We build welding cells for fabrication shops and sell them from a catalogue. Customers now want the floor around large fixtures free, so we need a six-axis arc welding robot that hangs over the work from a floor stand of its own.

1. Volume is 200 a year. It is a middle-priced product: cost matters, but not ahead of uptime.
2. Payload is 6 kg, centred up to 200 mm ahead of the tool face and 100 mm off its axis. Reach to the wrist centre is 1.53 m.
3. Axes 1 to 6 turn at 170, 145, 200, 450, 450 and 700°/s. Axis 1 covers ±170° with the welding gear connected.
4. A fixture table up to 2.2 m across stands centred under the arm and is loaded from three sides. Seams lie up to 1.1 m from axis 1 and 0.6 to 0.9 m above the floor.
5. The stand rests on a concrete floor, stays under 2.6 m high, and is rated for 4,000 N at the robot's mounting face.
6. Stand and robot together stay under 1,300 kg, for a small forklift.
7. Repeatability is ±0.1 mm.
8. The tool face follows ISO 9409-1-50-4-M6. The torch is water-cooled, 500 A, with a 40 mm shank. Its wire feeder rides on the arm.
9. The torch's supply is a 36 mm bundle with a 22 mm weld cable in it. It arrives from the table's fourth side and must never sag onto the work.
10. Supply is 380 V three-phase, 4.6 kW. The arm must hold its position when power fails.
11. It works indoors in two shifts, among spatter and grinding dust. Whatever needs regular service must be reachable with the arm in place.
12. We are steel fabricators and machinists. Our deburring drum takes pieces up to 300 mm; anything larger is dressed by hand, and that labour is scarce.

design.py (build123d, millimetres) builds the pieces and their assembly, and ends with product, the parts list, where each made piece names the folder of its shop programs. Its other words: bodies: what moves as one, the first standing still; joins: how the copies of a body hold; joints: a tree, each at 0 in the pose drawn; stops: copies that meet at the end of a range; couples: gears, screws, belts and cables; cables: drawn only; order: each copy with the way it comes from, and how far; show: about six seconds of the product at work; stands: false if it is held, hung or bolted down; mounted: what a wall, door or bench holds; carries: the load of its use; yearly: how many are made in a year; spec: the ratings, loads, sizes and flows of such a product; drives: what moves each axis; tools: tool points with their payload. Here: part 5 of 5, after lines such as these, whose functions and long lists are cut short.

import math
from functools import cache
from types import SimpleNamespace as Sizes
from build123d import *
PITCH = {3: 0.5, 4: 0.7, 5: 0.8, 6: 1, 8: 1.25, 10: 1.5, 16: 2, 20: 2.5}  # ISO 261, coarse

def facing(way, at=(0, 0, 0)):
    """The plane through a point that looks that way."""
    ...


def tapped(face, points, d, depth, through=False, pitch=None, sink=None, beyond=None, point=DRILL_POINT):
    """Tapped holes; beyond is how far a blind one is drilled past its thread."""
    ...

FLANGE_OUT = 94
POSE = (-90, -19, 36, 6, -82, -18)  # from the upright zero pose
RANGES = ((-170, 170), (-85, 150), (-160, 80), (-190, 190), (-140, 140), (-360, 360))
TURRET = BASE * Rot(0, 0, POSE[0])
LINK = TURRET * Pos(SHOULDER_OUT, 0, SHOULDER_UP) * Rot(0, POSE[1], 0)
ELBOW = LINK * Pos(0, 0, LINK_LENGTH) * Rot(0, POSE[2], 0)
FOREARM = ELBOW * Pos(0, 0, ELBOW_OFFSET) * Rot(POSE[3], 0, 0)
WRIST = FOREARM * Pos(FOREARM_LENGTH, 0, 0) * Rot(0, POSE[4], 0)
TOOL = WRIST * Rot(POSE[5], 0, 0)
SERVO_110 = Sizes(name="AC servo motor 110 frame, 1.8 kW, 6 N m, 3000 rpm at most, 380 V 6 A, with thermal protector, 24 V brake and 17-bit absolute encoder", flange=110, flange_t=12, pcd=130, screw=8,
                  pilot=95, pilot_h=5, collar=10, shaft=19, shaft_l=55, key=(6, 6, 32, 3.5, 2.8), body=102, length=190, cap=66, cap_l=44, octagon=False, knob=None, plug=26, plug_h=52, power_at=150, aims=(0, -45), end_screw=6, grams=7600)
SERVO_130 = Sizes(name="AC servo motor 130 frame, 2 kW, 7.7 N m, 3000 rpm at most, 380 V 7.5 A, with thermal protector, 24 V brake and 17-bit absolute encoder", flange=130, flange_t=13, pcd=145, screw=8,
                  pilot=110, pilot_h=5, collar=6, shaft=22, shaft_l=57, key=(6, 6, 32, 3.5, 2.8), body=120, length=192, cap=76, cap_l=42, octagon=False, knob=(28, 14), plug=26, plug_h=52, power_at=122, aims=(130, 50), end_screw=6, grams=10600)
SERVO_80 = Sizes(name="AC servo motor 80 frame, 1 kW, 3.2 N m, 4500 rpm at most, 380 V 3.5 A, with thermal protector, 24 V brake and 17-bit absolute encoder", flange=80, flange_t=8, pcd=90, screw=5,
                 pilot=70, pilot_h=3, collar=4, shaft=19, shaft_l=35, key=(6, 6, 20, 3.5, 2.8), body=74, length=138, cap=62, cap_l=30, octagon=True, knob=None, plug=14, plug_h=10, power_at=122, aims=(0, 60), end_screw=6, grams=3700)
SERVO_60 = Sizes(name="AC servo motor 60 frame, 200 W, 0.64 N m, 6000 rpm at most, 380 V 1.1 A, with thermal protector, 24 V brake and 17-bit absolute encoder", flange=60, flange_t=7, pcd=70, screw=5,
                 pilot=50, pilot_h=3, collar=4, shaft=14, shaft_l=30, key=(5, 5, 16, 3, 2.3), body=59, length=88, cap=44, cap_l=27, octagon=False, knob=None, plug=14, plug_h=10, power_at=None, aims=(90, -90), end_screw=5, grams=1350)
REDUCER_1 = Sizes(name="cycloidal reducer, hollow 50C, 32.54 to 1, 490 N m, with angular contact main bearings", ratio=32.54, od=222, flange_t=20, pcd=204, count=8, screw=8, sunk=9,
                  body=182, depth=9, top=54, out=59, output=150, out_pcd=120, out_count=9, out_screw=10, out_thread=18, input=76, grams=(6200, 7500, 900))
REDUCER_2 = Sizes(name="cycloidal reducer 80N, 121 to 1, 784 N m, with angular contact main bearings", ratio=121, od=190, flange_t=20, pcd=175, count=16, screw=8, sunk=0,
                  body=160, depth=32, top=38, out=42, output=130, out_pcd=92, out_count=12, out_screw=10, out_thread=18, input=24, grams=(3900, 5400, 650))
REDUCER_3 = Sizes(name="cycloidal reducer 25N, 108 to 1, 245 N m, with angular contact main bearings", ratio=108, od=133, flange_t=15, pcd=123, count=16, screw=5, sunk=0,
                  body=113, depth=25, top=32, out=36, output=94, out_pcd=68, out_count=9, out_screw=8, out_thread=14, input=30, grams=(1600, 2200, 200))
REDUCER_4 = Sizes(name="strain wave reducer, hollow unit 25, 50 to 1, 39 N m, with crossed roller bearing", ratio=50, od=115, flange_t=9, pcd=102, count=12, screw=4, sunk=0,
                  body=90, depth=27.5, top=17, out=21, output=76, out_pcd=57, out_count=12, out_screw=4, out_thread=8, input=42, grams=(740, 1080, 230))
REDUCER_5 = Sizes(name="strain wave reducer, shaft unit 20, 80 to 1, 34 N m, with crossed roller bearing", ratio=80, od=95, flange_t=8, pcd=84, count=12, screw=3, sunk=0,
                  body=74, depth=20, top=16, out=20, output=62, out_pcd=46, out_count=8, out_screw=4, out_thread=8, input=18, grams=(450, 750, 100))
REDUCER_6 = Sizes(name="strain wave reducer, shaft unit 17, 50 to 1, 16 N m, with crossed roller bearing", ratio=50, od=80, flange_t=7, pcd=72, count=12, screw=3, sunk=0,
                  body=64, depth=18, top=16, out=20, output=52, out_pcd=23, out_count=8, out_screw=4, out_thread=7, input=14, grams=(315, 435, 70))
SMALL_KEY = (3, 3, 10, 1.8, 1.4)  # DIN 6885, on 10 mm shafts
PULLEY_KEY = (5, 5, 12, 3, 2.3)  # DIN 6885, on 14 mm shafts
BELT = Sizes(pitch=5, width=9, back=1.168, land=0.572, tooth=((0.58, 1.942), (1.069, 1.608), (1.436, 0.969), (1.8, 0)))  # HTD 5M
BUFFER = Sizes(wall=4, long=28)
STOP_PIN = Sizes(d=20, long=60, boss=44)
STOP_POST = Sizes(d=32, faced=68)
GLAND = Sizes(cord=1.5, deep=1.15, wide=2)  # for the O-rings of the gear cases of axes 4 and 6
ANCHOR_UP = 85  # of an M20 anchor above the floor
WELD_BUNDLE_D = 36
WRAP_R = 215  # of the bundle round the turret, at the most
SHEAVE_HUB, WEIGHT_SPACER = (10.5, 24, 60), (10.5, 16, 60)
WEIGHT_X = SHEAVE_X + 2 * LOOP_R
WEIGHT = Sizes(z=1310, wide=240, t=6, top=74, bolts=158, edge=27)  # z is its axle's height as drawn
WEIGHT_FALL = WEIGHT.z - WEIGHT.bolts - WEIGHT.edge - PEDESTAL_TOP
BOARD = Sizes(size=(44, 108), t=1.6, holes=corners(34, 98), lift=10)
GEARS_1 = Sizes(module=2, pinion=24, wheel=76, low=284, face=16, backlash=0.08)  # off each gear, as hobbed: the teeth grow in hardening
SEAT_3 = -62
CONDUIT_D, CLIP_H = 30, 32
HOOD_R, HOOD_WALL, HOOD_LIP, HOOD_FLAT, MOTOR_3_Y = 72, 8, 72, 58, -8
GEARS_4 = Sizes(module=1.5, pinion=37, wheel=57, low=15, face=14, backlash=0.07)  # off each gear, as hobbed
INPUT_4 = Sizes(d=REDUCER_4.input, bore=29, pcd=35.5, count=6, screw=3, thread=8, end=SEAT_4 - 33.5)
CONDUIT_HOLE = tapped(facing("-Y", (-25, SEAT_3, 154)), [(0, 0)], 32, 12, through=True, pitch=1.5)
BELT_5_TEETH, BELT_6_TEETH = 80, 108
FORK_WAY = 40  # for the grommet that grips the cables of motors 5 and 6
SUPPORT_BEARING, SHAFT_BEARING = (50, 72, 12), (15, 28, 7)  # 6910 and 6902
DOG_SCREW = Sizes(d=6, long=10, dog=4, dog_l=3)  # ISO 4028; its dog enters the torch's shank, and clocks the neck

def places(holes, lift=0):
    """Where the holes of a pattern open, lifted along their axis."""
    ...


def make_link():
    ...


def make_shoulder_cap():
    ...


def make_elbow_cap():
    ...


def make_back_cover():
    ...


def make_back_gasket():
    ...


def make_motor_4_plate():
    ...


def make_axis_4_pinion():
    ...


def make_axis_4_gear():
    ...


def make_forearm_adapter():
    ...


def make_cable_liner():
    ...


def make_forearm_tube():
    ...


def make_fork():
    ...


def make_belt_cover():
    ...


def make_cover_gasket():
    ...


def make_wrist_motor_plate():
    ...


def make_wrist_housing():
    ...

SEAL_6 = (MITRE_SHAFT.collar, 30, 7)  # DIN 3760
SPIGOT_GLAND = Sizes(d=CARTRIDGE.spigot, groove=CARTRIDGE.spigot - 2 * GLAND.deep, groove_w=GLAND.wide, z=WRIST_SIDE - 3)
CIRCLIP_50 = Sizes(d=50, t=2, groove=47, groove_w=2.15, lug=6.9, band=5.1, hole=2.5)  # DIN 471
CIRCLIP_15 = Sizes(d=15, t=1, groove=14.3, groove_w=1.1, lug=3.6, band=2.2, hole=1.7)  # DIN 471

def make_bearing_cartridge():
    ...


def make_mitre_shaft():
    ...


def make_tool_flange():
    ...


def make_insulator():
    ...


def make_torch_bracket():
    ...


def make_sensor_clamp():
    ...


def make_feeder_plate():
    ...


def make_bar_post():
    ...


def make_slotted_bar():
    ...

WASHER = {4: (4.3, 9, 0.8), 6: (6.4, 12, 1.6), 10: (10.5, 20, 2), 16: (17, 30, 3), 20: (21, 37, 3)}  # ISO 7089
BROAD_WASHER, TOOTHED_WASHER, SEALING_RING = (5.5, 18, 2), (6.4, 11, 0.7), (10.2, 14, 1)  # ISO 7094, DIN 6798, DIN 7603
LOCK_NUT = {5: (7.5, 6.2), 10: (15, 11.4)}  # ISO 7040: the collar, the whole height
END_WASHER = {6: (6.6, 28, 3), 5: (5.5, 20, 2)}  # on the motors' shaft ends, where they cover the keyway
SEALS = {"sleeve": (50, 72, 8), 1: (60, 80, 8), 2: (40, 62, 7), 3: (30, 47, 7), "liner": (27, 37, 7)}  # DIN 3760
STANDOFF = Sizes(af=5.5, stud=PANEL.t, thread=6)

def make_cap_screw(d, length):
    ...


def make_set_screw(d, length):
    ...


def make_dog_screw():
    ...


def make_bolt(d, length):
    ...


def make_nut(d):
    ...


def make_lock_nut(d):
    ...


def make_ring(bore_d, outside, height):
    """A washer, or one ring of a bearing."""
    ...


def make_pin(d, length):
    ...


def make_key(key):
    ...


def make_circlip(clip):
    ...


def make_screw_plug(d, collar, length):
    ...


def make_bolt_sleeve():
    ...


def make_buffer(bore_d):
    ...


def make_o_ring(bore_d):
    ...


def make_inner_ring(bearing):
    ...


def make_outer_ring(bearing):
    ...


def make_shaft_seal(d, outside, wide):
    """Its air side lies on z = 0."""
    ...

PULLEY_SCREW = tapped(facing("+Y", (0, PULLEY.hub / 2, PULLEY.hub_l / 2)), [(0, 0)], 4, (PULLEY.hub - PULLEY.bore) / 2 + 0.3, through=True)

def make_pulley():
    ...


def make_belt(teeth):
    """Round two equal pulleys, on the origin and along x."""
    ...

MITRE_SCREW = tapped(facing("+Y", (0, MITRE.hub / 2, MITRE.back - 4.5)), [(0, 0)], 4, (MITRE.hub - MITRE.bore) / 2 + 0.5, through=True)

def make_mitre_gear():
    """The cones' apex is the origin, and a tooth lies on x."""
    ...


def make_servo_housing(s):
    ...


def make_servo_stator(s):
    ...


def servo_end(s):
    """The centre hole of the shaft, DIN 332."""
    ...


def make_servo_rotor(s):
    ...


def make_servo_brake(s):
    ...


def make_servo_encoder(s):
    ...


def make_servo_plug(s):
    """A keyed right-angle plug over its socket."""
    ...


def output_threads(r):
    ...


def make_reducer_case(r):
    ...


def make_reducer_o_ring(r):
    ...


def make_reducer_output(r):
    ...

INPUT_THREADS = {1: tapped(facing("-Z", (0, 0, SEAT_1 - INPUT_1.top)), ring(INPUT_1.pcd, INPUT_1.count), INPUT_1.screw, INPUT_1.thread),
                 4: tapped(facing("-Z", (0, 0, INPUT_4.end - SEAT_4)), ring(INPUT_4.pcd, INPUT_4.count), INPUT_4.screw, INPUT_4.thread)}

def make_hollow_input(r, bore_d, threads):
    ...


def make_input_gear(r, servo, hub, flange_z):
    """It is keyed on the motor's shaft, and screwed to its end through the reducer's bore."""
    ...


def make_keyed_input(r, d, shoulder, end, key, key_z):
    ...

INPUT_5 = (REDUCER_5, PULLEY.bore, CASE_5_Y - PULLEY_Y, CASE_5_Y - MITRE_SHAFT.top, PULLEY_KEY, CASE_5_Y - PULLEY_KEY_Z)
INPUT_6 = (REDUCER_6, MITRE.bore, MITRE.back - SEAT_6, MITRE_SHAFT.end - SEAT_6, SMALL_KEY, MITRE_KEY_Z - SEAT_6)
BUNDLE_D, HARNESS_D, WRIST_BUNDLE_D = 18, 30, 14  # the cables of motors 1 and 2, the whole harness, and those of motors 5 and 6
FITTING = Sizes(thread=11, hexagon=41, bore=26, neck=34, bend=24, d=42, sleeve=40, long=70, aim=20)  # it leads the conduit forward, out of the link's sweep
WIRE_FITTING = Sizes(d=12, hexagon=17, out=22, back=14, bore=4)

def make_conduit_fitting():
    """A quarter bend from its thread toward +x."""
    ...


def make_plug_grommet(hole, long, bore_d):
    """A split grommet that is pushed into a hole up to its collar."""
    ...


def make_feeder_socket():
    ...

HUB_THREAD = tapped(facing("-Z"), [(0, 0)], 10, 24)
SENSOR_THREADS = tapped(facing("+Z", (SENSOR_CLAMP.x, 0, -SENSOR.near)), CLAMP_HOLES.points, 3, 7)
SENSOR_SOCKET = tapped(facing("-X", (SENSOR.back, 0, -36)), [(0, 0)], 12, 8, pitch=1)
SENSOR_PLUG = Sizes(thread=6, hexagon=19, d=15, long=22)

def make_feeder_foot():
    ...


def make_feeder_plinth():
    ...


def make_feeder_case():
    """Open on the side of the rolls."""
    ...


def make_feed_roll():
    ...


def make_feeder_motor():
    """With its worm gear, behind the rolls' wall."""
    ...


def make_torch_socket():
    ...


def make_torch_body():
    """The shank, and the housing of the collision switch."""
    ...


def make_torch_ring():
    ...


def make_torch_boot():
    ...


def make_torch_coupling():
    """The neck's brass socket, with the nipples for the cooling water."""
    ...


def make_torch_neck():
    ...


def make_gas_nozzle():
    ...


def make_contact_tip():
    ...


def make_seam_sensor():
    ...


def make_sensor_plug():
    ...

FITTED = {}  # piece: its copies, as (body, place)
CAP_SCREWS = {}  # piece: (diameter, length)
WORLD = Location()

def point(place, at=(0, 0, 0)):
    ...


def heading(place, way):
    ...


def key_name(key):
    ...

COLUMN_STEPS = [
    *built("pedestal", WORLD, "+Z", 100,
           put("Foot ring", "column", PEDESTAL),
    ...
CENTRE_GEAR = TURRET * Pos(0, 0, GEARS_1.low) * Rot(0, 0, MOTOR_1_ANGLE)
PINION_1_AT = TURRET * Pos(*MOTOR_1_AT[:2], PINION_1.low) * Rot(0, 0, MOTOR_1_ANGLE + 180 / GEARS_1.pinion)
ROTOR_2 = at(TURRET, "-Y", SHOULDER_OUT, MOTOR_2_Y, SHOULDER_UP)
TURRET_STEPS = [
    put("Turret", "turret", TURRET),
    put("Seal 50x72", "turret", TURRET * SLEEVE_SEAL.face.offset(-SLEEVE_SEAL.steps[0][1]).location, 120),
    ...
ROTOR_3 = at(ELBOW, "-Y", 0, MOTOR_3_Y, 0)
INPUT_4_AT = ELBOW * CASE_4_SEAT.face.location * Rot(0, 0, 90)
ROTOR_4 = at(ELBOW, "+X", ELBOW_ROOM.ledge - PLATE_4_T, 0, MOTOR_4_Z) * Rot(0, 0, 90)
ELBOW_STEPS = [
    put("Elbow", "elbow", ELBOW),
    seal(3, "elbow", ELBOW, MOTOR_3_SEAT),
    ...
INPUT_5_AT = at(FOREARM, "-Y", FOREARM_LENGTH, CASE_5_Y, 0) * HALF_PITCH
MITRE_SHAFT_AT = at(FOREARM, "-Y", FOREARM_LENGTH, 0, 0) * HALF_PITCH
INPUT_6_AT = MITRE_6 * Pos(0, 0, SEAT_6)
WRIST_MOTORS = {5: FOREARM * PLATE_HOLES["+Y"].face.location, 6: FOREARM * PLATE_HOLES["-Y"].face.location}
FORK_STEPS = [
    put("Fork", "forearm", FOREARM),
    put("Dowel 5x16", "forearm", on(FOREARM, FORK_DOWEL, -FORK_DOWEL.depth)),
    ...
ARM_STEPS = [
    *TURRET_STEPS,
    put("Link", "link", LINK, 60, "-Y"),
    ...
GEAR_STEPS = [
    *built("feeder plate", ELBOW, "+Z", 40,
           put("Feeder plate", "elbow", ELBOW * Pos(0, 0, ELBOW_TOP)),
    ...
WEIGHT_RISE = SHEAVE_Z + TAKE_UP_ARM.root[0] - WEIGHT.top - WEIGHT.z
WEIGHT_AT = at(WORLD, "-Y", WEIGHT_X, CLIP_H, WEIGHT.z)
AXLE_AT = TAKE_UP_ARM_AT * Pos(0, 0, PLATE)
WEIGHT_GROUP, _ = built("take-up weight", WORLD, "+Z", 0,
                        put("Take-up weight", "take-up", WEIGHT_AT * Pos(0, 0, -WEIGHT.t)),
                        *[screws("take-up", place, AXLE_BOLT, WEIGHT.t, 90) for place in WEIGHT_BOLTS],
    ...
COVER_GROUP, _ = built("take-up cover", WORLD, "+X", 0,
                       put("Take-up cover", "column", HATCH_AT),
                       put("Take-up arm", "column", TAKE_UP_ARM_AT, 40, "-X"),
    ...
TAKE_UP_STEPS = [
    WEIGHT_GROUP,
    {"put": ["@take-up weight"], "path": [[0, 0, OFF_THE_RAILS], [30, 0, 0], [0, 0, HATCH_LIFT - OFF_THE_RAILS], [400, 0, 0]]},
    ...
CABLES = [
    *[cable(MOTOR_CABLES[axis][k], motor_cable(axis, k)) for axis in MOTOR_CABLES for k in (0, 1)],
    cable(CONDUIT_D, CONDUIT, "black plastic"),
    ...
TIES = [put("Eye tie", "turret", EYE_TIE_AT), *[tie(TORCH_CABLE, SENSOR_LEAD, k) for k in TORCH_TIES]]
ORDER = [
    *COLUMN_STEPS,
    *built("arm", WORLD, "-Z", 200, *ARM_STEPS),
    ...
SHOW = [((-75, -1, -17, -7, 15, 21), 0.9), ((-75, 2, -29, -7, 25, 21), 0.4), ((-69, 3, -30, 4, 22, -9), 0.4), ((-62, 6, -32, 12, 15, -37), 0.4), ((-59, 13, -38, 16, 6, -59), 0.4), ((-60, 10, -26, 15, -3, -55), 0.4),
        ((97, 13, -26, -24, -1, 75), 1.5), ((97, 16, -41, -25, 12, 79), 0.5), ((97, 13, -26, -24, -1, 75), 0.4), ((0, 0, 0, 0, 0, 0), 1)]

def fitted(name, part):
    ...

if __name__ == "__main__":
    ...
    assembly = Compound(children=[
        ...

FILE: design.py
        *fitted("Reducer 3 output", make_reducer_output(REDUCER_3)),  # Reducer 3 output
        *fitted("Reducer 3 input", make_input_gear(REDUCER_3, SERVO_80, SEALS[3][0], SEAT_3 - MOTOR_3_Y)),  # Reducer 3 input
        *fitted("Reducer 3 O-ring", make_reducer_o_ring(REDUCER_3)),  # Reducer 3 O-ring
        *fitted("Servo 80 housing", make_servo_housing(SERVO_80)),  # Servo 80 housing
        *fitted("Servo 80 stator", make_servo_stator(SERVO_80)),  # Servo 80 stator
        *fitted("Servo 80 brake", make_servo_brake(SERVO_80)),  # Servo 80 brake
        *fitted("Servo 80 encoder", make_servo_encoder(SERVO_80)),  # Servo 80 encoder
        *fitted("Servo 80 rotor", make_servo_rotor(SERVO_80)),  # Servo 80 rotor
        *fitted("Servo 80 plug", make_servo_plug(SERVO_80)),  # Servo 80 plug
        *fitted("Reducer 4 case", make_reducer_case(REDUCER_4)),  # Reducer 4 case
        *fitted("Reducer 4 output", make_reducer_output(REDUCER_4)),  # Reducer 4 output
        *fitted("Reducer 4 input", make_hollow_input(REDUCER_4, INPUT_4.bore, INPUT_THREADS[4])),  # Reducer 4 input
        *fitted("Axis 4 gear", make_axis_4_gear()),  # Axis 4 gear
        *fitted("Servo 60 housing", make_servo_housing(SERVO_60)),  # Servo 60 housing
        *fitted("Servo 60 stator", make_servo_stator(SERVO_60)),  # Servo 60 stator
        *fitted("Servo 60 brake", make_servo_brake(SERVO_60)),  # Servo 60 brake
        *fitted("Servo 60 encoder", make_servo_encoder(SERVO_60)),  # Servo 60 encoder
        *fitted("Servo 60 rotor", make_servo_rotor(SERVO_60)),  # Servo 60 rotor
        *fitted("Servo 60 plug", make_servo_plug(SERVO_60)),  # Servo 60 plug
        *fitted("Motor 4 plate", make_motor_4_plate()),  # Motor 4 plate
        *fitted("Axis 4 pinion", make_axis_4_pinion()),  # Axis 4 pinion
        *fitted("End washer 20", make_ring(*END_WASHER[5])),  # End washer 20
        *fitted("Conduit fitting", make_conduit_fitting()),  # Conduit fitting
        *fitted("Feeder socket", make_feeder_socket()),  # Feeder socket
        *fitted("Blanking plug", make_screw_plug(16, 22, 9)),  # Blanking plug
        *fitted("Stop buffer 32", make_buffer(STOP_POST.d)),  # Stop buffer 32
        *fitted("Forearm adapter", make_forearm_adapter()),  # Forearm adapter
        *fitted("Cable liner", make_cable_liner()),  # Cable liner
        *fitted("Forearm tube", make_forearm_tube()),  # Forearm tube
        *fitted("Back cover", make_back_cover()),  # Back cover
        *fitted("Back gasket", make_back_gasket()),  # Back gasket
        *fitted("Fork", make_fork()),  # Fork
        *fitted("Fork grommet", make_plug_grommet(FORK_WAY, 12, WRIST_BUNDLE_D)),  # Fork grommet

        *fitted("Wrist housing", make_wrist_housing()),  # Wrist housing
        *fitted("Reducer 5 case", make_reducer_case(REDUCER_5)),  # Reducer 5 case
        *fitted("Reducer 5 output", make_reducer_output(REDUCER_5)),  # Reducer 5 output
        *fitted("Reducer 5 input", make_keyed_input(*INPUT_5)),  # Reducer 5 input
        *fitted("Reducer 6 case", make_reducer_case(REDUCER_6)),  # Reducer 6 case
        *fitted("Reducer 6 output", make_reducer_output(REDUCER_6)),  # Reducer 6 output
        *fitted("Reducer 6 input", make_keyed_input(*INPUT_6)),  # Reducer 6 input
        *fitted("Mitre gear", make_mitre_gear()),  # Mitre gear
        *fitted("Bearing cartridge", make_bearing_cartridge()),  # Bearing cartridge
        *fitted("Bearing 6902 outer ring", make_outer_ring(SHAFT_BEARING)),  # Bearing 6902 outer ring
        *fitted("Bearing 6902 inner ring", make_inner_ring(SHAFT_BEARING)),  # Bearing 6902 inner ring
        *fitted("Mitre shaft", make_mitre_shaft()),  # Mitre shaft
        *fitted("Seal 17x30", make_shaft_seal(*SEAL_6)),  # Seal 17x30
        *fitted("O-ring 52", make_o_ring(SPIGOT_GLAND.groove)),  # O-ring 52
        *fitted("Circlip 15", make_circlip(CIRCLIP_15)),  # Circlip 15
        *fitted("Bearing 6910 outer ring", make_outer_ring(SUPPORT_BEARING)),  # Bearing 6910 outer ring
        *fitted("Bearing 6910 inner ring", make_inner_ring(SUPPORT_BEARING)),  # Bearing 6910 inner ring
        *fitted("Circlip 50", make_circlip(CIRCLIP_50)),  # Circlip 50
        *fitted("Pulley", make_pulley()),  # Pulley
        *fitted("Wrist motor plate", make_wrist_motor_plate()),  # Wrist motor plate
        *fitted("Belt 5", make_belt(BELT_5_TEETH)),  # Belt 5
        *fitted("Belt 6", make_belt(BELT_6_TEETH)),  # Belt 6
        *fitted("Cover gasket", make_cover_gasket()),  # Cover gasket
        *fitted("Belt cover", make_belt_cover()),  # Belt cover
        *fitted("Tool flange", make_tool_flange()),  # Tool flange
        *fitted("Link", make_link()),  # Link
        *fitted("Shoulder cap", make_shoulder_cap()),  # Shoulder cap
        *fitted("Elbow cap", make_elbow_cap()),  # Elbow cap
        *fitted("Feeder plate", make_feeder_plate()),  # Feeder plate
        *fitted("Bar post", make_bar_post()),  # Bar post
        *fitted("Feeder foot", make_feeder_foot()),  # Feeder foot
        *fitted("Feeder plinth", make_feeder_plinth()),  # Feeder plinth
        *fitted("Feeder case", make_feeder_case()),  # Feeder case
        *fitted("Feeder motor", make_feeder_motor()),  # Feeder motor
        *fitted("Feed roll", make_feed_roll()),  # Feed roll
        *fitted("Torch socket", make_torch_socket()),  # Torch socket
        *fitted("Slotted bar", make_slotted_bar()),  # Slotted bar
        *fitted("Broad washer", make_ring(*BROAD_WASHER)),  # Broad washer
        *fitted("Insulator", make_insulator()),  # Insulator
        *fitted("Torch bracket", make_torch_bracket()),  # Torch bracket
        *fitted("Bolt sleeve", make_bolt_sleeve()),  # Bolt sleeve
        *fitted("Torch body", make_torch_body()),  # Torch body
        *fitted("Torch ring", make_torch_ring()),  # Torch ring
        *fitted("Torch boot", make_torch_boot()),  # Torch boot
        *fitted("Torch coupling", make_torch_coupling()),  # Torch coupling
        *fitted("Torch neck", make_torch_neck()),  # Torch neck
        *fitted("Gas nozzle", make_gas_nozzle()),  # Gas nozzle
        *fitted("Contact tip", make_contact_tip()),  # Contact tip
        *fitted("Seam sensor", make_seam_sensor()),  # Seam sensor
        *fitted("Sensor clamp", make_sensor_clamp()),  # Sensor clamp
        *fitted("Sensor plug", make_sensor_plug()),  # Sensor plug
        *fitted("Dog screw", make_dog_screw()),  # Dog screw
        *fitted("Bolt M10x25", make_bolt(10, 25)),  # Bolt M10x25
        *fitted("Bolt M16x50", make_bolt(16, 50)),  # Bolt M16x50
        *fitted("Dowel 5x16", make_pin(5, 16)),  # Dowel 5x16
        *fitted("Dowel 6x12", make_pin(6, 12)),  # Dowel 6x12
        *fitted("Dowel 12x40", make_pin(12, 40)),  # Dowel 12x40
        *fitted("Key 3x3x10", make_key(SMALL_KEY)),  # Key 3x3x10
        *fitted("Key 5x5x12", make_key(PULLEY_KEY)),  # Key 5x5x12
        *fitted("Key 5x5x16", make_key(SERVO_60.key)),  # Key 5x5x16
        *fitted("Key 6x6x20", make_key(SERVO_80.key)),  # Key 6x6x20
        *fitted("Key 6x6x32", make_key(SERVO_130.key)),  # Key 6x6x32
        *fitted("Lock nut M5", make_lock_nut(5)),  # Lock nut M5
        *fitted("Lock nut M10", make_lock_nut(10)),  # Lock nut M10
        *fitted("Nut M12", make_nut(12)),  # Nut M12
        *fitted("Nut M20", make_nut(20)),  # Nut M20
        *fitted("Screw M3x6", make_cap_screw(3, 6)),  # Screw M3x6
        *fitted("Screw M3x8", make_cap_screw(3, 8)),  # Screw M3x8
        *fitted("Screw M3x10", make_cap_screw(3, 10)),  # Screw M3x10
        *fitted("Screw M3x12", make_cap_screw(3, 12)),  # Screw M3x12
        *fitted("Screw M3x14", make_cap_screw(3, 14)),  # Screw M3x14
        *fitted("Screw M4x8", make_cap_screw(4, 8)),  # Screw M4x8
        *fitted("Screw M4x10", make_cap_screw(4, 10)),  # Screw M4x10
        *fitted("Screw M4x12", make_cap_screw(4, 12)),  # Screw M4x12
        *fitted("Screw M4x14", make_cap_screw(4, 14)),  # Screw M4x14
        *fitted("Screw M4x16", make_cap_screw(4, 16)),  # Screw M4x16
        *fitted("Screw M5x12", make_cap_screw(5, 12)),  # Screw M5x12
        *fitted("Screw M5x14", make_cap_screw(5, 14)),  # Screw M5x14
        *fitted("Screw M5x16", make_cap_screw(5, 16)),  # Screw M5x16
        *fitted("Screw M5x20", make_cap_screw(5, 20)),  # Screw M5x20
        *fitted("Screw M5x25", make_cap_screw(5, 25)),  # Screw M5x25
        *fitted("Screw M5x60", make_cap_screw(5, 60)),  # Screw M5x60
        *fitted("Screw M6x10", make_cap_screw(6, 10)),  # Screw M6x10
        *fitted("Screw M6x12", make_cap_screw(6, 12)),  # Screw M6x12
        *fitted("Screw M6x16", make_cap_screw(6, 16)),  # Screw M6x16
        *fitted("Screw M6x20", make_cap_screw(6, 20)),  # Screw M6x20
        *fitted("Screw M6x30", make_cap_screw(6, 30)),  # Screw M6x30
        *fitted("Screw M6x35", make_cap_screw(6, 35)),  # Screw M6x35
        *fitted("Screw M8x16", make_cap_screw(8, 16)),  # Screw M8x16
        *fitted("Screw M8x25", make_cap_screw(8, 25)),  # Screw M8x25
        *fitted("Screw M8x35", make_cap_screw(8, 35)),  # Screw M8x35
        *fitted("Screw M10x25", make_cap_screw(10, 25)),  # Screw M10x25
        *fitted("Screw M10x30", make_cap_screw(10, 30)),  # Screw M10x30
        *fitted("Screw M10x35", make_cap_screw(10, 35)),  # Screw M10x35
        *fitted("Screw M10x90", make_cap_screw(10, 90)),  # Screw M10x90
        *fitted("Screw M16x50", make_cap_screw(16, 50)),  # Screw M16x50
        *fitted("Set screw M4x6", make_set_screw(4, 6)),  # Set screw M4x6
        *fitted("Washer M4", make_ring(*WASHER[4])),  # Washer M4
        *fitted("Washer M6", make_ring(*WASHER[6])),  # Washer M6
        *fitted("Washer M10", make_ring(*WASHER[10])),  # Washer M10
        *fitted("Washer M16", make_ring(*WASHER[16])),  # Washer M16
        *fitted("Washer M20", make_ring(*WASHER[20])),  # Washer M20
    ])


# ================================================================ the product
def copies(*names):
    return [f"{name}-{k + 1}" for name in names for k in range(len(FITTED[name]))]


def made(material, finish, *names):
    return {name: {"folder": name.lower().replace(" ", "_").replace("-", "_"), "material": material, "finish": finish} for name in names}


def bought(name, material, finish, grams, *threads, **more):
    return {"bought": name, "material": material, "finish": finish, "grams": round(grams, 1), **({"threads": [t for group in threads for t in group]} if threads else {}), **more}


def inner(holes):
    return [{"male": False, "d": holes.d, "pitch": holes.pitch, "from": point(place), "to": point(place, (0, 0, -holes.depth))} for place in places(holes)]


def outer(d, pitch, start, end):
    return [{"male": True, "d": d, "pitch": pitch, "from": [0, 0, start], "to": [0, 0, end]}]


def servo_pieces(s):
    label, plugs = f"Servo {s.flange}", 0.003 * s.plug**3
    return {f"{label} housing": bought(s.name, "aluminium", "black paint", 0.28 * s.grams - 2 * plugs), f"{label} stator": bought(s.name, "electrical steel", "copper", 0.38 * s.grams),
            f"{label} rotor": bought(s.name, "steel C45", "bright steel", 0.21 * s.grams, inner(servo_end(s))), f"{label} brake": bought(s.name, "steel C45", "zinc steel", 0.11 * s.grams),
            f"{label} encoder": bought(s.name, "PC", "grey plastic", 0.02 * s.grams), f"{label} plug": bought(s.name, "aluminium", "black paint", plugs)}


def reducer_pieces(k, r):
    pieces = {f"Reducer {k} case": bought(r.name, "alloy steel", ORANGE if k in (2, 3, 4, 6) else "blackened steel", r.grams[0]),
              f"Reducer {k} output": bought(r.name, "bearing steel", "blackened steel", r.grams[1], inner(output_threads(r))),
              f"Reducer {k} input": bought(r.name, "alloy steel", "bright steel", r.grams[2], *([inner(INPUT_THREADS[k])] if k in INPUT_THREADS else []))}
    return pieces | ({f"Reducer {k} O-ring": bought(r.name, "rubber NBR", "black rubber", 2)} if k <= 3 else {})


def hinge(name, carrier, moves, place, way="+Z", limits=None):
    return {"name": name, "type": "hinge", "on": carrier, "moves": moves, "at": point(place), "axis": heading(place, way), **({"range": limits} if limits else {})}


def joined(how, *pairs):
    """Every copy of the first piece with the first copy of the second."""
    return [[copy, f"{second}-1", how] for first, second in pairs for copy in copies(first)]


def paired(how, first, *seconds):
    """Each copy of the first piece with a piece of its own."""
    return [[copy, f"{second}-1", how] for copy, second in zip(copies(first), seconds)]


def through_reducer(follower, k, ratio, member):
    return {"follows": follower, "drive": f"axis {k}", "ratio": ratio, "between": [f"Reducer {k} input-1", f"Reducer {k} {member}-1"], "unit": True}


def drive(k, flange, copy, rated, peak, speed, **more):
    return {"joint": f"axis {k}", "by": [f"Servo {flange} stator-{copy}", f"Servo {flange} rotor-{copy}"], "rated": rated, "peak": peak, "speed": speed, "brake": True, **more}


ORANGE, RED_ORANGE = "#e8662e paint", "#e0552b paint"
REDUCERS = {1: REDUCER_1, 2: REDUCER_2, 3: REDUCER_3, 4: REDUCER_4, 5: REDUCER_5, 6: REDUCER_6}
LINKS = (("column", WORLD, None), ("turret", TURRET, "+Z"), ("link", LINK, "+Y"), ("elbow", ELBOW, "+Y"), ("forearm", FOREARM, "+X"), ("wrist", WRIST, "+Y"), ("flange", TOOL, "+X"))
BODY_NAMES = [name for name, _, _ in LINKS] + ["rotor 1", "input 1", "rotor 2", "rotor 3", "rotor 4", "input 4", "rotor 5", "input 5", "rotor 6", "mitre shaft", "input 6", "take-up", "upper sheave", "lower sheave"]
FEEDER_NAME = "robot wire feeder, 24 V 65 W, two rolls, for 0.8 to 1.6 mm wire, with gas valve and water couplings"
TORCH_NAME = "robot MIG torch, water-cooled, 500 A, 22 degree neck, with collision switch"
CONNECTOR_NAME = "heavy-duty connector, size 16B, keyed, with hood and two levers; insert of 32 poles and earth, 500 V 16 A, or of 72 poles, 250 V 10 A"
SHEAVE_NAME = "cable sheave 270 x 50, cast nylon, 220 at the root of its 40 mm groove, on two sealed ball bearings with a sleeve for M10"
BOOM_PLATES = ("Boom top", "Boom underside", "Tip plate", "Front diaphragm", "Middle diaphragm", "Post wall")

product = {
    "name": "Inverted six-axis arc welding robot on a cantilever column",
    "yearly": 200,
    "pieces": {
        **made("mild steel S235", RED_ORANGE, "Foot ring", "Pedestal tube", "Foot gusset", "Pedestal flange", "Post disc", "Skirt", "Post side", "Boom side", *BOOM_PLATES, "Box front", "Box top",
               "Mounting plate", "Post gusset", "Tip gusset", "Rear tip gusset"),
        **made("mild steel S235", "blackened steel", "Floor clamp", "Clamp packer"),
        **made("mild steel S235", "black paint", "Connector plate", "Feeder plate", "Wire guide bracket"),
        **made("ductile iron", "#1c1b22 paint", "Base"),
        **made("ductile iron", ORANGE, "Turret", "Link"),
        **made("aluminium A356", ORANGE, "Elbow", "Back cover", "Forearm tube", "Fork", "Wrist housing"),
        **made("aluminium A356", "#15161c paint", "Belt cover"),
        **made("aluminium 6061-T6", ORANGE, "Forearm adapter"),
        **made("aluminium 5052-H32", ORANGE, "Shoulder cap", "Elbow cap"),
        **made("aluminium 6061-T6", "aluminium", "Motor 4 plate", "Wrist motor plate", "Torch bracket"),
        **made("aluminium 6061-T6", "black anodised aluminium", "Sensor clamp"),
        **made("aluminium 6063-T6", "aluminium", "Bar post", "Slotted bar"),
        **made("case-hardening steel 16MnCr5", "bright steel", "Axis 1 pinion", "Centre gear", "Axis 4 pinion", "Axis 4 gear"),
        **made("alloy steel 42CrMo4", "bright steel", "Mitre shaft"),
        **made("steel C45", "bright steel", "Cable sleeve", "Bearing cartridge"),
        **made("steel C45", "blackened steel", "Tool flange"),
        **made("acetal (POM)", "white plastic", "Cable liner"),
        **made("phenolic laminate", "black plastic", "Insulator"),
        **made("rubber NBR", "black rubber", "Cover gasket", "Back gasket"),
        **made("FR4", "green", "Battery board"),
        **made("mild steel S235", RED_ORANGE, "Take-up cover", "Take-up arm", "Take-up weight", "Guide rail", "Guide hoop"),
        **servo_pieces(SERVO_110), **servo_pieces(SERVO_130), **servo_pieces(SERVO_80), **servo_pieces(SERVO_60),
        **{name: piece for k, r in REDUCERS.items() for name, piece in reducer_pieces(k, r).items()},
        **{name: {"bought": f"ISO4762 M{d}x{length}"} for name, (d, length) in CAP_SCREWS.items()},
        **{f"Washer M{d}": {"bought": f"ISO7089 M{d}"} for d in WASHER},
        **{f"Lock nut M{d}": {"bought": f"ISO7040 M{d}"} for d in LOCK_NUT},
        **{f"Bolt {size}": {"bought": f"ISO4017 {size}"} for size in ("M10x25", "M16x50")},
        **{f"Dowel {size}": {"bought": f"ISO2338 {size}"} for size in ("5x16", "6x12", "12x40")},
        **{key_name(k): bought("round-ended key {} x {} x {}, DIN 6885".format(*k), "steel C45", "bright steel", k[0] * k[1] * k[2] * 0.0075)
           for k in (SERVO_130.key, SERVO_80.key, SERVO_60.key, PULLEY_KEY, SMALL_KEY)},
        **{f"Seal {d}x{outside}": bought(f"rotary shaft seal {d} x {outside} x {wide}, type A, nbr", "rubber", "black rubber", outside / 2) for d, outside, wide in SEALS.values()},
        **{f"End washer {w[1]}": bought("shaft end washer {} x {} x {}".format(*w), "steel C45", "blackened steel", w[1] * w[2] / 7) for w in END_WASHER.values()},
        **{f"Circlip {c.d}": bought(f"shaft circlip DIN 471 {c.d} x {c.t}, groove {c.groove} x {c.groove_w}", "spring steel", "blackened spring steel", grams, flexible=True) for c, grams in ((CIRCLIP_15, 0.7), (CIRCLIP_50, 10))},
        **{f"Belt {k}": bought(f"timing belt round-tooth 5 mm, 9 wide, endless, {BELT.pitch * teeth} long, {teeth} teeth", "rubber", "black rubber", 0.15 * teeth, flexible=True) for k, teeth in ((5, BELT_5_TEETH), (6, BELT_6_TEETH))},
        "Set screw M4x6": {"bought": "ISO4026 M4x6"},
        "Set screw M6x10": {"bought": "ISO4026 M6x10"},
        "Dog screw": bought("set screw with dog point ISO 4028 M6x10", "alloy steel", "blackened steel", 1.4, outer(DOG_SCREW.d, PITCH[DOG_SCREW.d], 0, DOG_SCREW.dog_l - DOG_SCREW.long)),
        **{f"O-ring {d}": {"bought": f"ORING {d}x{GLAND.cord}"} for d in (27, 50, 62)},
        "O-ring 52": bought("O-ring 52 x 1.5, NBR 70, as stretched in its groove", "rubber NBR", "black rubber", 0.4),
        "Seal 17x30": bought("rotary shaft seal {} x {} x {}, type A, fkm".format(*SEAL_6), "rubber FKM", "black rubber", 7),
        "Nut M12": {"bought": "ISO4035 M12x1"},
        "Nut M20": {"bought": "ISO4032 M20"},
        "Broad washer": bought("extra large washer ISO 7094 5.5 x 18 x 2", "mild steel S235", "zinc steel", 3.6),
        "Toothed washer": bought("serrated lock washer DIN 6798 A 6.4", "spring steel", "zinc steel", 0.4),
        "Sealing ring": bought("flat sealing ring DIN 7603 10 x 14 x 1, copper, for M10", "copper", "copper", 0.6),
        "Earth terminal": bought("bare cable lug DIN 46234 6-6, for M6 and 2.5 to 6 mm2", "copper", "tin", 1.6),
        "Anchor": bought("bonded floor anchor M20 x 260, the part above the floor", "steel 8.8", "zinc steel", 210, outer(20, PITCH[20], 0, ANCHOR_UP)),
        "Bearing 6902 inner ring": bought("deep groove ball bearing 6902-2RS, 15 x 28 x 7", "bearing steel", "bright steel", 5),
        "Bearing 6902 outer ring": bought("deep groove ball bearing 6902-2RS, 15 x 28 x 7", "bearing steel", "bright steel", 11),
        "Bearing 6910 inner ring": bought("deep groove ball bearing 6910-2RS, 50 x 72 x 12", "bearing steel", "bright steel", 45),
        "Bearing 6910 outer ring": bought("deep groove ball bearing 6910-2RS, 50 x 72 x 12", "bearing steel", "bright steel", 88),
        "Pulley": bought("timing pulley HTD 5M, 24 teeth, 9 mm belt, bore 14, keyway", "aluminium 6061", "aluminium", 35, inner(PULLEY_SCREW)),
        "Mitre gear": bought("mitre gear, module 1.5, 20 teeth, bore 10, keyway, hardened", "alloy steel", "blackened steel", 55, inner(MITRE_SCREW)),
        "Grease plug": bought("screw plug DIN908 M10x1, steel, hexagon socket 5", "mild steel S235", "zinc steel", 7.3, outer(10, 1, 0, -8)),
        "Flush plug": bought("taper screw plug DIN906 M10x1, steel, hexagon socket 5", "mild steel S235", "zinc steel", 3.8, outer(10, 1, 0, -8)),
        "Blanking plug": bought("blanking plug M16x1.5", "PA6", "black plastic", 3, outer(16, 1.5, 0, -9)),
        "Standoff": bought("brass standoff M3 x 10, with stud", "brass", "brass", 2.2, outer(3, PITCH[3], 0, -STANDOFF.stud),
                           inner(tapped(facing("+Z", (0, 0, BOARD.lift)), [(0, 0)], 3, STANDOFF.thread))),
        "Bolt sleeve": bought("insulating shoulder sleeve for M6, 8 x 11.5, glass-epoxy laminate", "FR4", "black plastic", 0.7),
        **{f"Stop buffer {d}": bought(f"buffer sleeve {d} x {d + 2 * BUFFER.wall} x {BUFFER.long}, polyurethane 90 Shore A", "TPU", "black plastic", d / 2) for d in (STOP_PIN.d, STOP_POST.d)},
        "Stop pin": bought(f"hardened dowel pin {STOP_PIN.d} m6 x {STOP_PIN.long}, steel, ISO 8734", "bearing steel", "bright steel", 147),
        "Rating plate": bought("rating plate 72 x 38, self-adhesive", "aluminium", "aluminium", 3.7),
        "Conduit holder": bought("holder for 30 mm corrugated conduit, with hinged lid", "PA6", "black plastic", 22),
        **{name: bought(f"cable clamp for a bundle of {d} mm, rubber-lined, with hinged lid", "PA6", "black plastic", 26)
           for name, d in (("Cable clamp", BUNDLE_D), ("Harness clamp", HARNESS_D), ("Bundle clamp", WELD_BUNDLE_D))},
        "Cable tie": bought("cable tie 4.8 x 250, nylon, 220 N", "PA66", "white plastic", 1.2, flexible=True),
        "Eye tie": bought("heavy-duty screw-mount cable tie, 12.7 wide, 1100 N, for M6", "PA66", "white plastic", 6.4),
        "Conduit fitting": bought("elbow fitting M32x1.5 with swivel thread, for 30 mm corrugated conduit", "PA6", "black plastic", 55, outer(CONDUIT_HOLE.d, CONDUIT_HOLE.pitch, 0, -FITTING.thread)),
        "Harness grommet": bought("split grommet for a 44 mm bore, 36 mm clear", "rubber NBR", "black rubber", 15),
        "Fork grommet": bought("split clamp grommet for a 40 mm bore, strain relief for a bundle of 14 mm", "rubber NBR", "black rubber", 20),
        "Hood grommet": bought("split sealing grommet for a 26 mm hole in a 24 mm wall, for two cables", "rubber NBR", "black rubber", 16),
        "Edge guard": bought("clip-on wear strip for 10 mm plate, 178 long", "UHMW-PE", "black plastic", 32),
        "Sheave": bought(SHEAVE_NAME, "PA6", "white plastic", 1340),
        "Sheave hub": bought(SHEAVE_NAME, "bearing steel", "bright steel", 170),
        "Guide shoe": bought("sliding guide shoe for a 10 mm lift rail, 100 x 30 x 30, with spigot, for two M5", "UHMW-PE", "black plastic", 68),
        "Weight spacer": bought("spacer sleeve {} x {} x {}, for M10".format(*WEIGHT_SPACER), "mild steel S235", "zinc steel", 54),
        "Sensor plug": bought("circular plug M12, 8 poles, keyed", "brass", "nickel", 25, outer(SENSOR_SOCKET.d, SENSOR_SOCKET.pitch, 0, -SENSOR_PLUG.thread)),
        "Edge grommet": bought("edge grommet for a 130 mm hole in 10 mm plate", "rubber EPDM", "black rubber", 50),
        "Feeder socket": bought("circular connector M16, 7 poles, 5 A, keyed, panel socket with plug", "brass", "nickel", 60, outer(16, 1.5, 0, -9)),
        "Wire fitting": bought("bulkhead coupling M12x1 for wire conduit, with insulating liner", "brass", "nickel", 35, outer(WIRE_FITTING.d, 1, 0, -WIRE_FITTING.back)),
        "Spool hub": bought("wire spool hub, 50 mm, with friction brake", "PA6", "#59616e plastic", 260, inner(HUB_THREAD)),  # it stays empty: the wire comes from a drum
        "Connector socket": bought(CONNECTOR_NAME, "aluminium A380", "grey paint", 210),
        "Connector hood": bought(CONNECTOR_NAME, "aluminium A380", "grey paint", 230),
        "Connector lever": bought(CONNECTOR_NAME, "stainless steel 304", "bright steel", 18),
        "Feeder foot": bought(FEEDER_NAME, "mild steel S235", "black paint", 620),
        "Feeder plinth": bought(FEEDER_NAME, "PA6", "#3a8fd9 plastic", 380),
        "Feeder case": bought(FEEDER_NAME, "aluminium", "#2c6470 paint", 1000),
        "Feeder motor": bought(FEEDER_NAME, "steel", "black paint", 1700),
        "Feed roll": bought(FEEDER_NAME, "tool steel", "bright steel", 80),
        "Torch socket": bought(FEEDER_NAME, "PA6", "black plastic", 190),
        "Torch body": bought(TORCH_NAME, "aluminium", "aluminium", 520),
        "Torch ring": bought(TORCH_NAME, "brass", "brass", 50),
        "Torch boot": bought(TORCH_NAME, "PA6", "black plastic", 60),
        "Torch coupling": bought(TORCH_NAME, "brass", "brass", 300),
        "Torch neck": bought(TORCH_NAME, "copper", "black plastic", 200),
        "Gas nozzle": bought(TORCH_NAME, "copper", "dark grey steel", 100),
        "Contact tip": bought(TORCH_NAME, "copper", "copper", 35),
        "Seam sensor": bought("laser seam sensor, 24 V 6 W, 660 nm, Ethernet", "aluminium", "#f0c04a paint", 420, inner(SENSOR_THREADS), inner(SENSOR_SOCKET)),
    },
    "bodies": {body: [f"{name}-{k + 1}" for name, spots in FITTED.items() for k, (carrier, _) in enumerate(spots) if carrier == body] for body in BODY_NAMES},
    "joins": [
        *joined("weld", ("Pedestal tube", "Foot ring"), ("Foot gusset", "Foot ring"), ("Foot gusset", "Pedestal tube"), ("Pedestal flange", "Pedestal tube"), ("Skirt", "Post disc"), ("Post side", "Post disc"),
                ("Post wall", "Post disc"), ("Box front", "Post disc"), ("Post gusset", "Post disc"), ("Tip gusset", "Mounting plate"), ("Tip plate", "Mounting plate"), ("Boom side", "Mounting plate"),
                ("Rear tip gusset", "Mounting plate"), ("Box front", "Box top"), ("Guide hoop", "Boom underside"), ("Take-up arm", "Take-up cover")),
        ["Post wall-2", "Boom top-1", "weld"],
        *[[f"Guide rail-{k}", f"{side}-{k}", "weld"] for k in (1, 2) for side in ("Post side", "Boom side")],
        *[[copy, f"Boom side-{k}", "weld"] for k in (1, 2) for copy in copies(*BOOM_PLATES) + [f"Post side-{k}", f"Tip gusset-{k}", f"Rear tip gusset-{k}"]],
        *[[copy, f"Post side-{k}", "weld"] for k in (1, 2) for copy in copies("Post wall", "Box front", "Box top") + [f"Post gusset-{k}"]],
        *[[packer, clamp, "weld"] for packer, clamp in zip(copies("Clamp packer"), copies("Floor clamp"))],
        # Dowels (m6) and the seals' rubber cases are oversize as sold, but drawn at their nominal size
        *joined("press", ("Dowel 12x40", "Mounting plate"), ("Seal 50x72", "Turret"), ("Seal 60x80", "Turret"), ("Seal 40x62", "Turret"), ("Seal 30x47", "Elbow"),
                ("Seal 27x37", "Elbow"), ("Seal 17x30", "Bearing cartridge"), ("Bearing 6910 outer ring", "Fork"), ("Bearing 6902 inner ring", "Mitre shaft"),
                ("Harness grommet", "Cable sleeve"), ("Fork grommet", "Fork"), ("Stop buffer 20", "Stop pin")),
        *paired("press", "Dowel 5x16", "Elbow", "Elbow", "Forearm adapter", "Fork", "Take-up cover", "Take-up cover"),
        *paired("press", "Dowel 6x12", "Tool flange", "Torch bracket"),
        *paired("press", "Stop buffer 32", "Turret", "Elbow"),
        *joined("glue", ("Rating plate", "Base")),
        *joined("clamp", ("Torch body", "Torch bracket"), ("Sensor clamp", "Torch neck"), ("Edge guard", "Boom underside")),
    ],
    # The ranges are the bare arm's. Buffers stand within 2 degrees beyond both ends of axes 1 and 3, and beyond the end at which axis 2 folds;
    # the controller holds the other ends, and keeps the arm off the boom and the welding gear off the arm.
    "joints": [
        *[hinge(f"axis {k + 1}", carrier, body, frame, way, [limit - POSE[k] for limit in RANGES[k]]) for k, ((carrier, _, _), (body, frame, way)) in enumerate(zip(LINKS, LINKS[1:]))],
        *[hinge(body, carrier, body, place, way) for body, carrier, place, way in (
            ("input 1", "turret", CENTRE_GEAR, "+Z"), ("rotor 1", "turret", PINION_1_AT, "+Z"), ("rotor 2", "turret", ROTOR_2, "-Z"), ("rotor 3", "elbow", ROTOR_3, "-Z"),
            ("input 4", "elbow", INPUT_4_AT, "+Z"), ("rotor 4", "elbow", ROTOR_4, "+Z"), ("input 5", "forearm", INPUT_5_AT, "-Z"), ("rotor 5", "forearm", WRIST_MOTORS[5], "+Z"),
            ("input 6", "wrist", INPUT_6_AT, "+Z"), ("mitre shaft", "wrist", MITRE_SHAFT_AT, "+Z"), ("rotor 6", "forearm", WRIST_MOTORS[6], "+Z"))],
        {"name": "take-up", "type": "slide", "on": "column", "moves": "take-up", "at": [WEIGHT_X, 0, WEIGHT.z], "axis": [0, 0, 1], "range": [-WEIGHT_FALL, WEIGHT_RISE]},
        hinge("upper sheave", "column", "upper sheave", AXLE_AT * Pos(0, 0, CLIP_H)),
        hinge("lower sheave", "take-up", "lower sheave", WEIGHT_AT * Pos(0, 0, CLIP_H)),
    ],
    "stops": [{"joint": "take-up", "at": end, "between": ["Take-up weight-1", stop]} for end, stop in ((-WEIGHT_FALL, "Post disc-1"), (WEIGHT_RISE, "Take-up arm-1"))],
    "couples": [
        through_reducer("input 1", 1, REDUCER_1.ratio, "case"),
        {"follows": "rotor 1", "drive": "input 1", "ratio": -GEARS_1.wheel / GEARS_1.pinion, "between": ["Axis 1 pinion-1", "Centre gear-1"]},
        through_reducer("rotor 2", 2, REDUCER_2.ratio, "output"),
        through_reducer("rotor 3", 3, -REDUCER_3.ratio, "case"),
        through_reducer("input 4", 4, -REDUCER_4.ratio, "output"),
        {"follows": "rotor 4", "drive": "input 4", "ratio": -GEARS_4.wheel / GEARS_4.pinion, "between": ["Axis 4 pinion-1", "Axis 4 gear-1"]},
        through_reducer("input 5", 5, -REDUCER_5.ratio, "output"),
        {"follows": "rotor 5", "drive": "input 5", "between": ["Pulley-3", "Pulley-2"], "belt": "Belt 5-1"},
        through_reducer("input 6", 6, -REDUCER_6.ratio, "output"),
        {"follows": "mitre shaft", "drive": "input 6", "ratio": -1, "between": ["Mitre gear-2", "Mitre gear-1"]},
        {"follows": "rotor 6", "drive": "mitre shaft", "between": ["Pulley-4", "Pulley-1"], "belt": "Belt 6-1"},  # it also turns with axis 5, one to one
        {"follows": "take-up", "drive": "axis 1", "ratio": math.radians(WRAP_R) / 2, "cable": True},  # a tighter wrap moves it less
    ],
    "drives": [drive(1, 110, 1, 490, 1225, 170), drive(2, 130, 1, 745, 1960, 145), drive(3, 80, 1, 245, 612, 200),
               drive(4, 60, 1, 32, 98, 450), drive(5, 60, 2, 34, 74, 450), drive(6, 60, 3, 16, 34, 700, **{"with": "axis 5"})],
    "tools": [{"on": "Tool flange-1", "at": point(TOOL, (FLANGE_OUT, 0, 0)), "payload_kg": 6}],

    # The cabinet (3 x 380 V, 4.6 kVA, with isolator, fuses, six drives, 24 V supply and safety relay) stands apart and is left out, as are
    # the welding source with its cooler and return lead, the gas bottle and the wire drum.
    # 380 V three-phase from drives 1 to 6: 6, 7.5, 3.5 and 3 x 1.1 A rated, three times that for a second; power connector, then one cable to each motor's power plug, with earth.
    # Each phase of motors 1 and 2 has two contacts, 32 A for their 18 and 22.5 A peaks: 24 poles for the motors, and 8 for the brakes.
    # Each drive trips on overload, and on its motor's thermal protector, which the encoder reports.
    # Earth: from the power connector to a screw in the base and to each motor's housing; the column has a screw and a lead of its own.
    # 24 V, 4 A from the cabinet's brake relays: a pole for each brake and two returns in the power connector, then one pair to each brake, in its motor's power cable.
    # 5 V, 1 A and a serial pair from each drive: signal connector, then one cable to each encoder's plug.
    # 3.6 V, 0.3 mA from the battery board, through a diode for each cell and 100 ohms: six leads to the signal connector's contacts, and on in the encoder cables.
    # The stop buttons on cabinet and pendant open two channels of the safety relay, which cuts the drives, the brakes' supply, the arc and the wire feed.
    # 14 to 39 V, 500 A from the welding source: weld cable to the feeder, torch cable to the torch. Plinth, insulator and bolt sleeves keep it off the arm.
    # Gas, 20 l/min: hose to the feeder's valve, torch cable, nozzle. Water, 1.5 l/min: hose to the feeder, torch cable, one nipple, and back by the other and a second hose.
    # Wire: the drum's conduit plugs into the coupling under the turret; a second conduit leads to the feeder's rolls, and the torch cable to the tip.
    # 24 V, 3 A for the feeder's motor and valve, and the collision switch's loop: signal connector, harness, the elbow's socket, and a lead to the feeder.
    # 24 V, 0.25 A and Ethernet for the seam sensor: its own cable along the weld and the torch cable.
    "cables": CABLES,
    "order": ORDER,
    "show": [{"move": {f"axis {k + 1}": angle for k, angle in enumerate(angles)}, "seconds": seconds} for angles, seconds in SHOW],
    "carries": [{"on": ["Mounting plate-1"], "newtons": 4000}, {"on": ["Tool flange-1"], "newtons": 60}],  # the column's rating, and the payload
    "stands": False,
    "mounted": copies("Anchor", "Foot ring", "Clamp packer"),  # only the anchors are fast in the floor; they clamp ring and packers down on it
    "spec": {"grams": 1057000, "volts": 380, "watts": 4600, "mates": [["Tool flange-1", "PCD 50"]]},
}
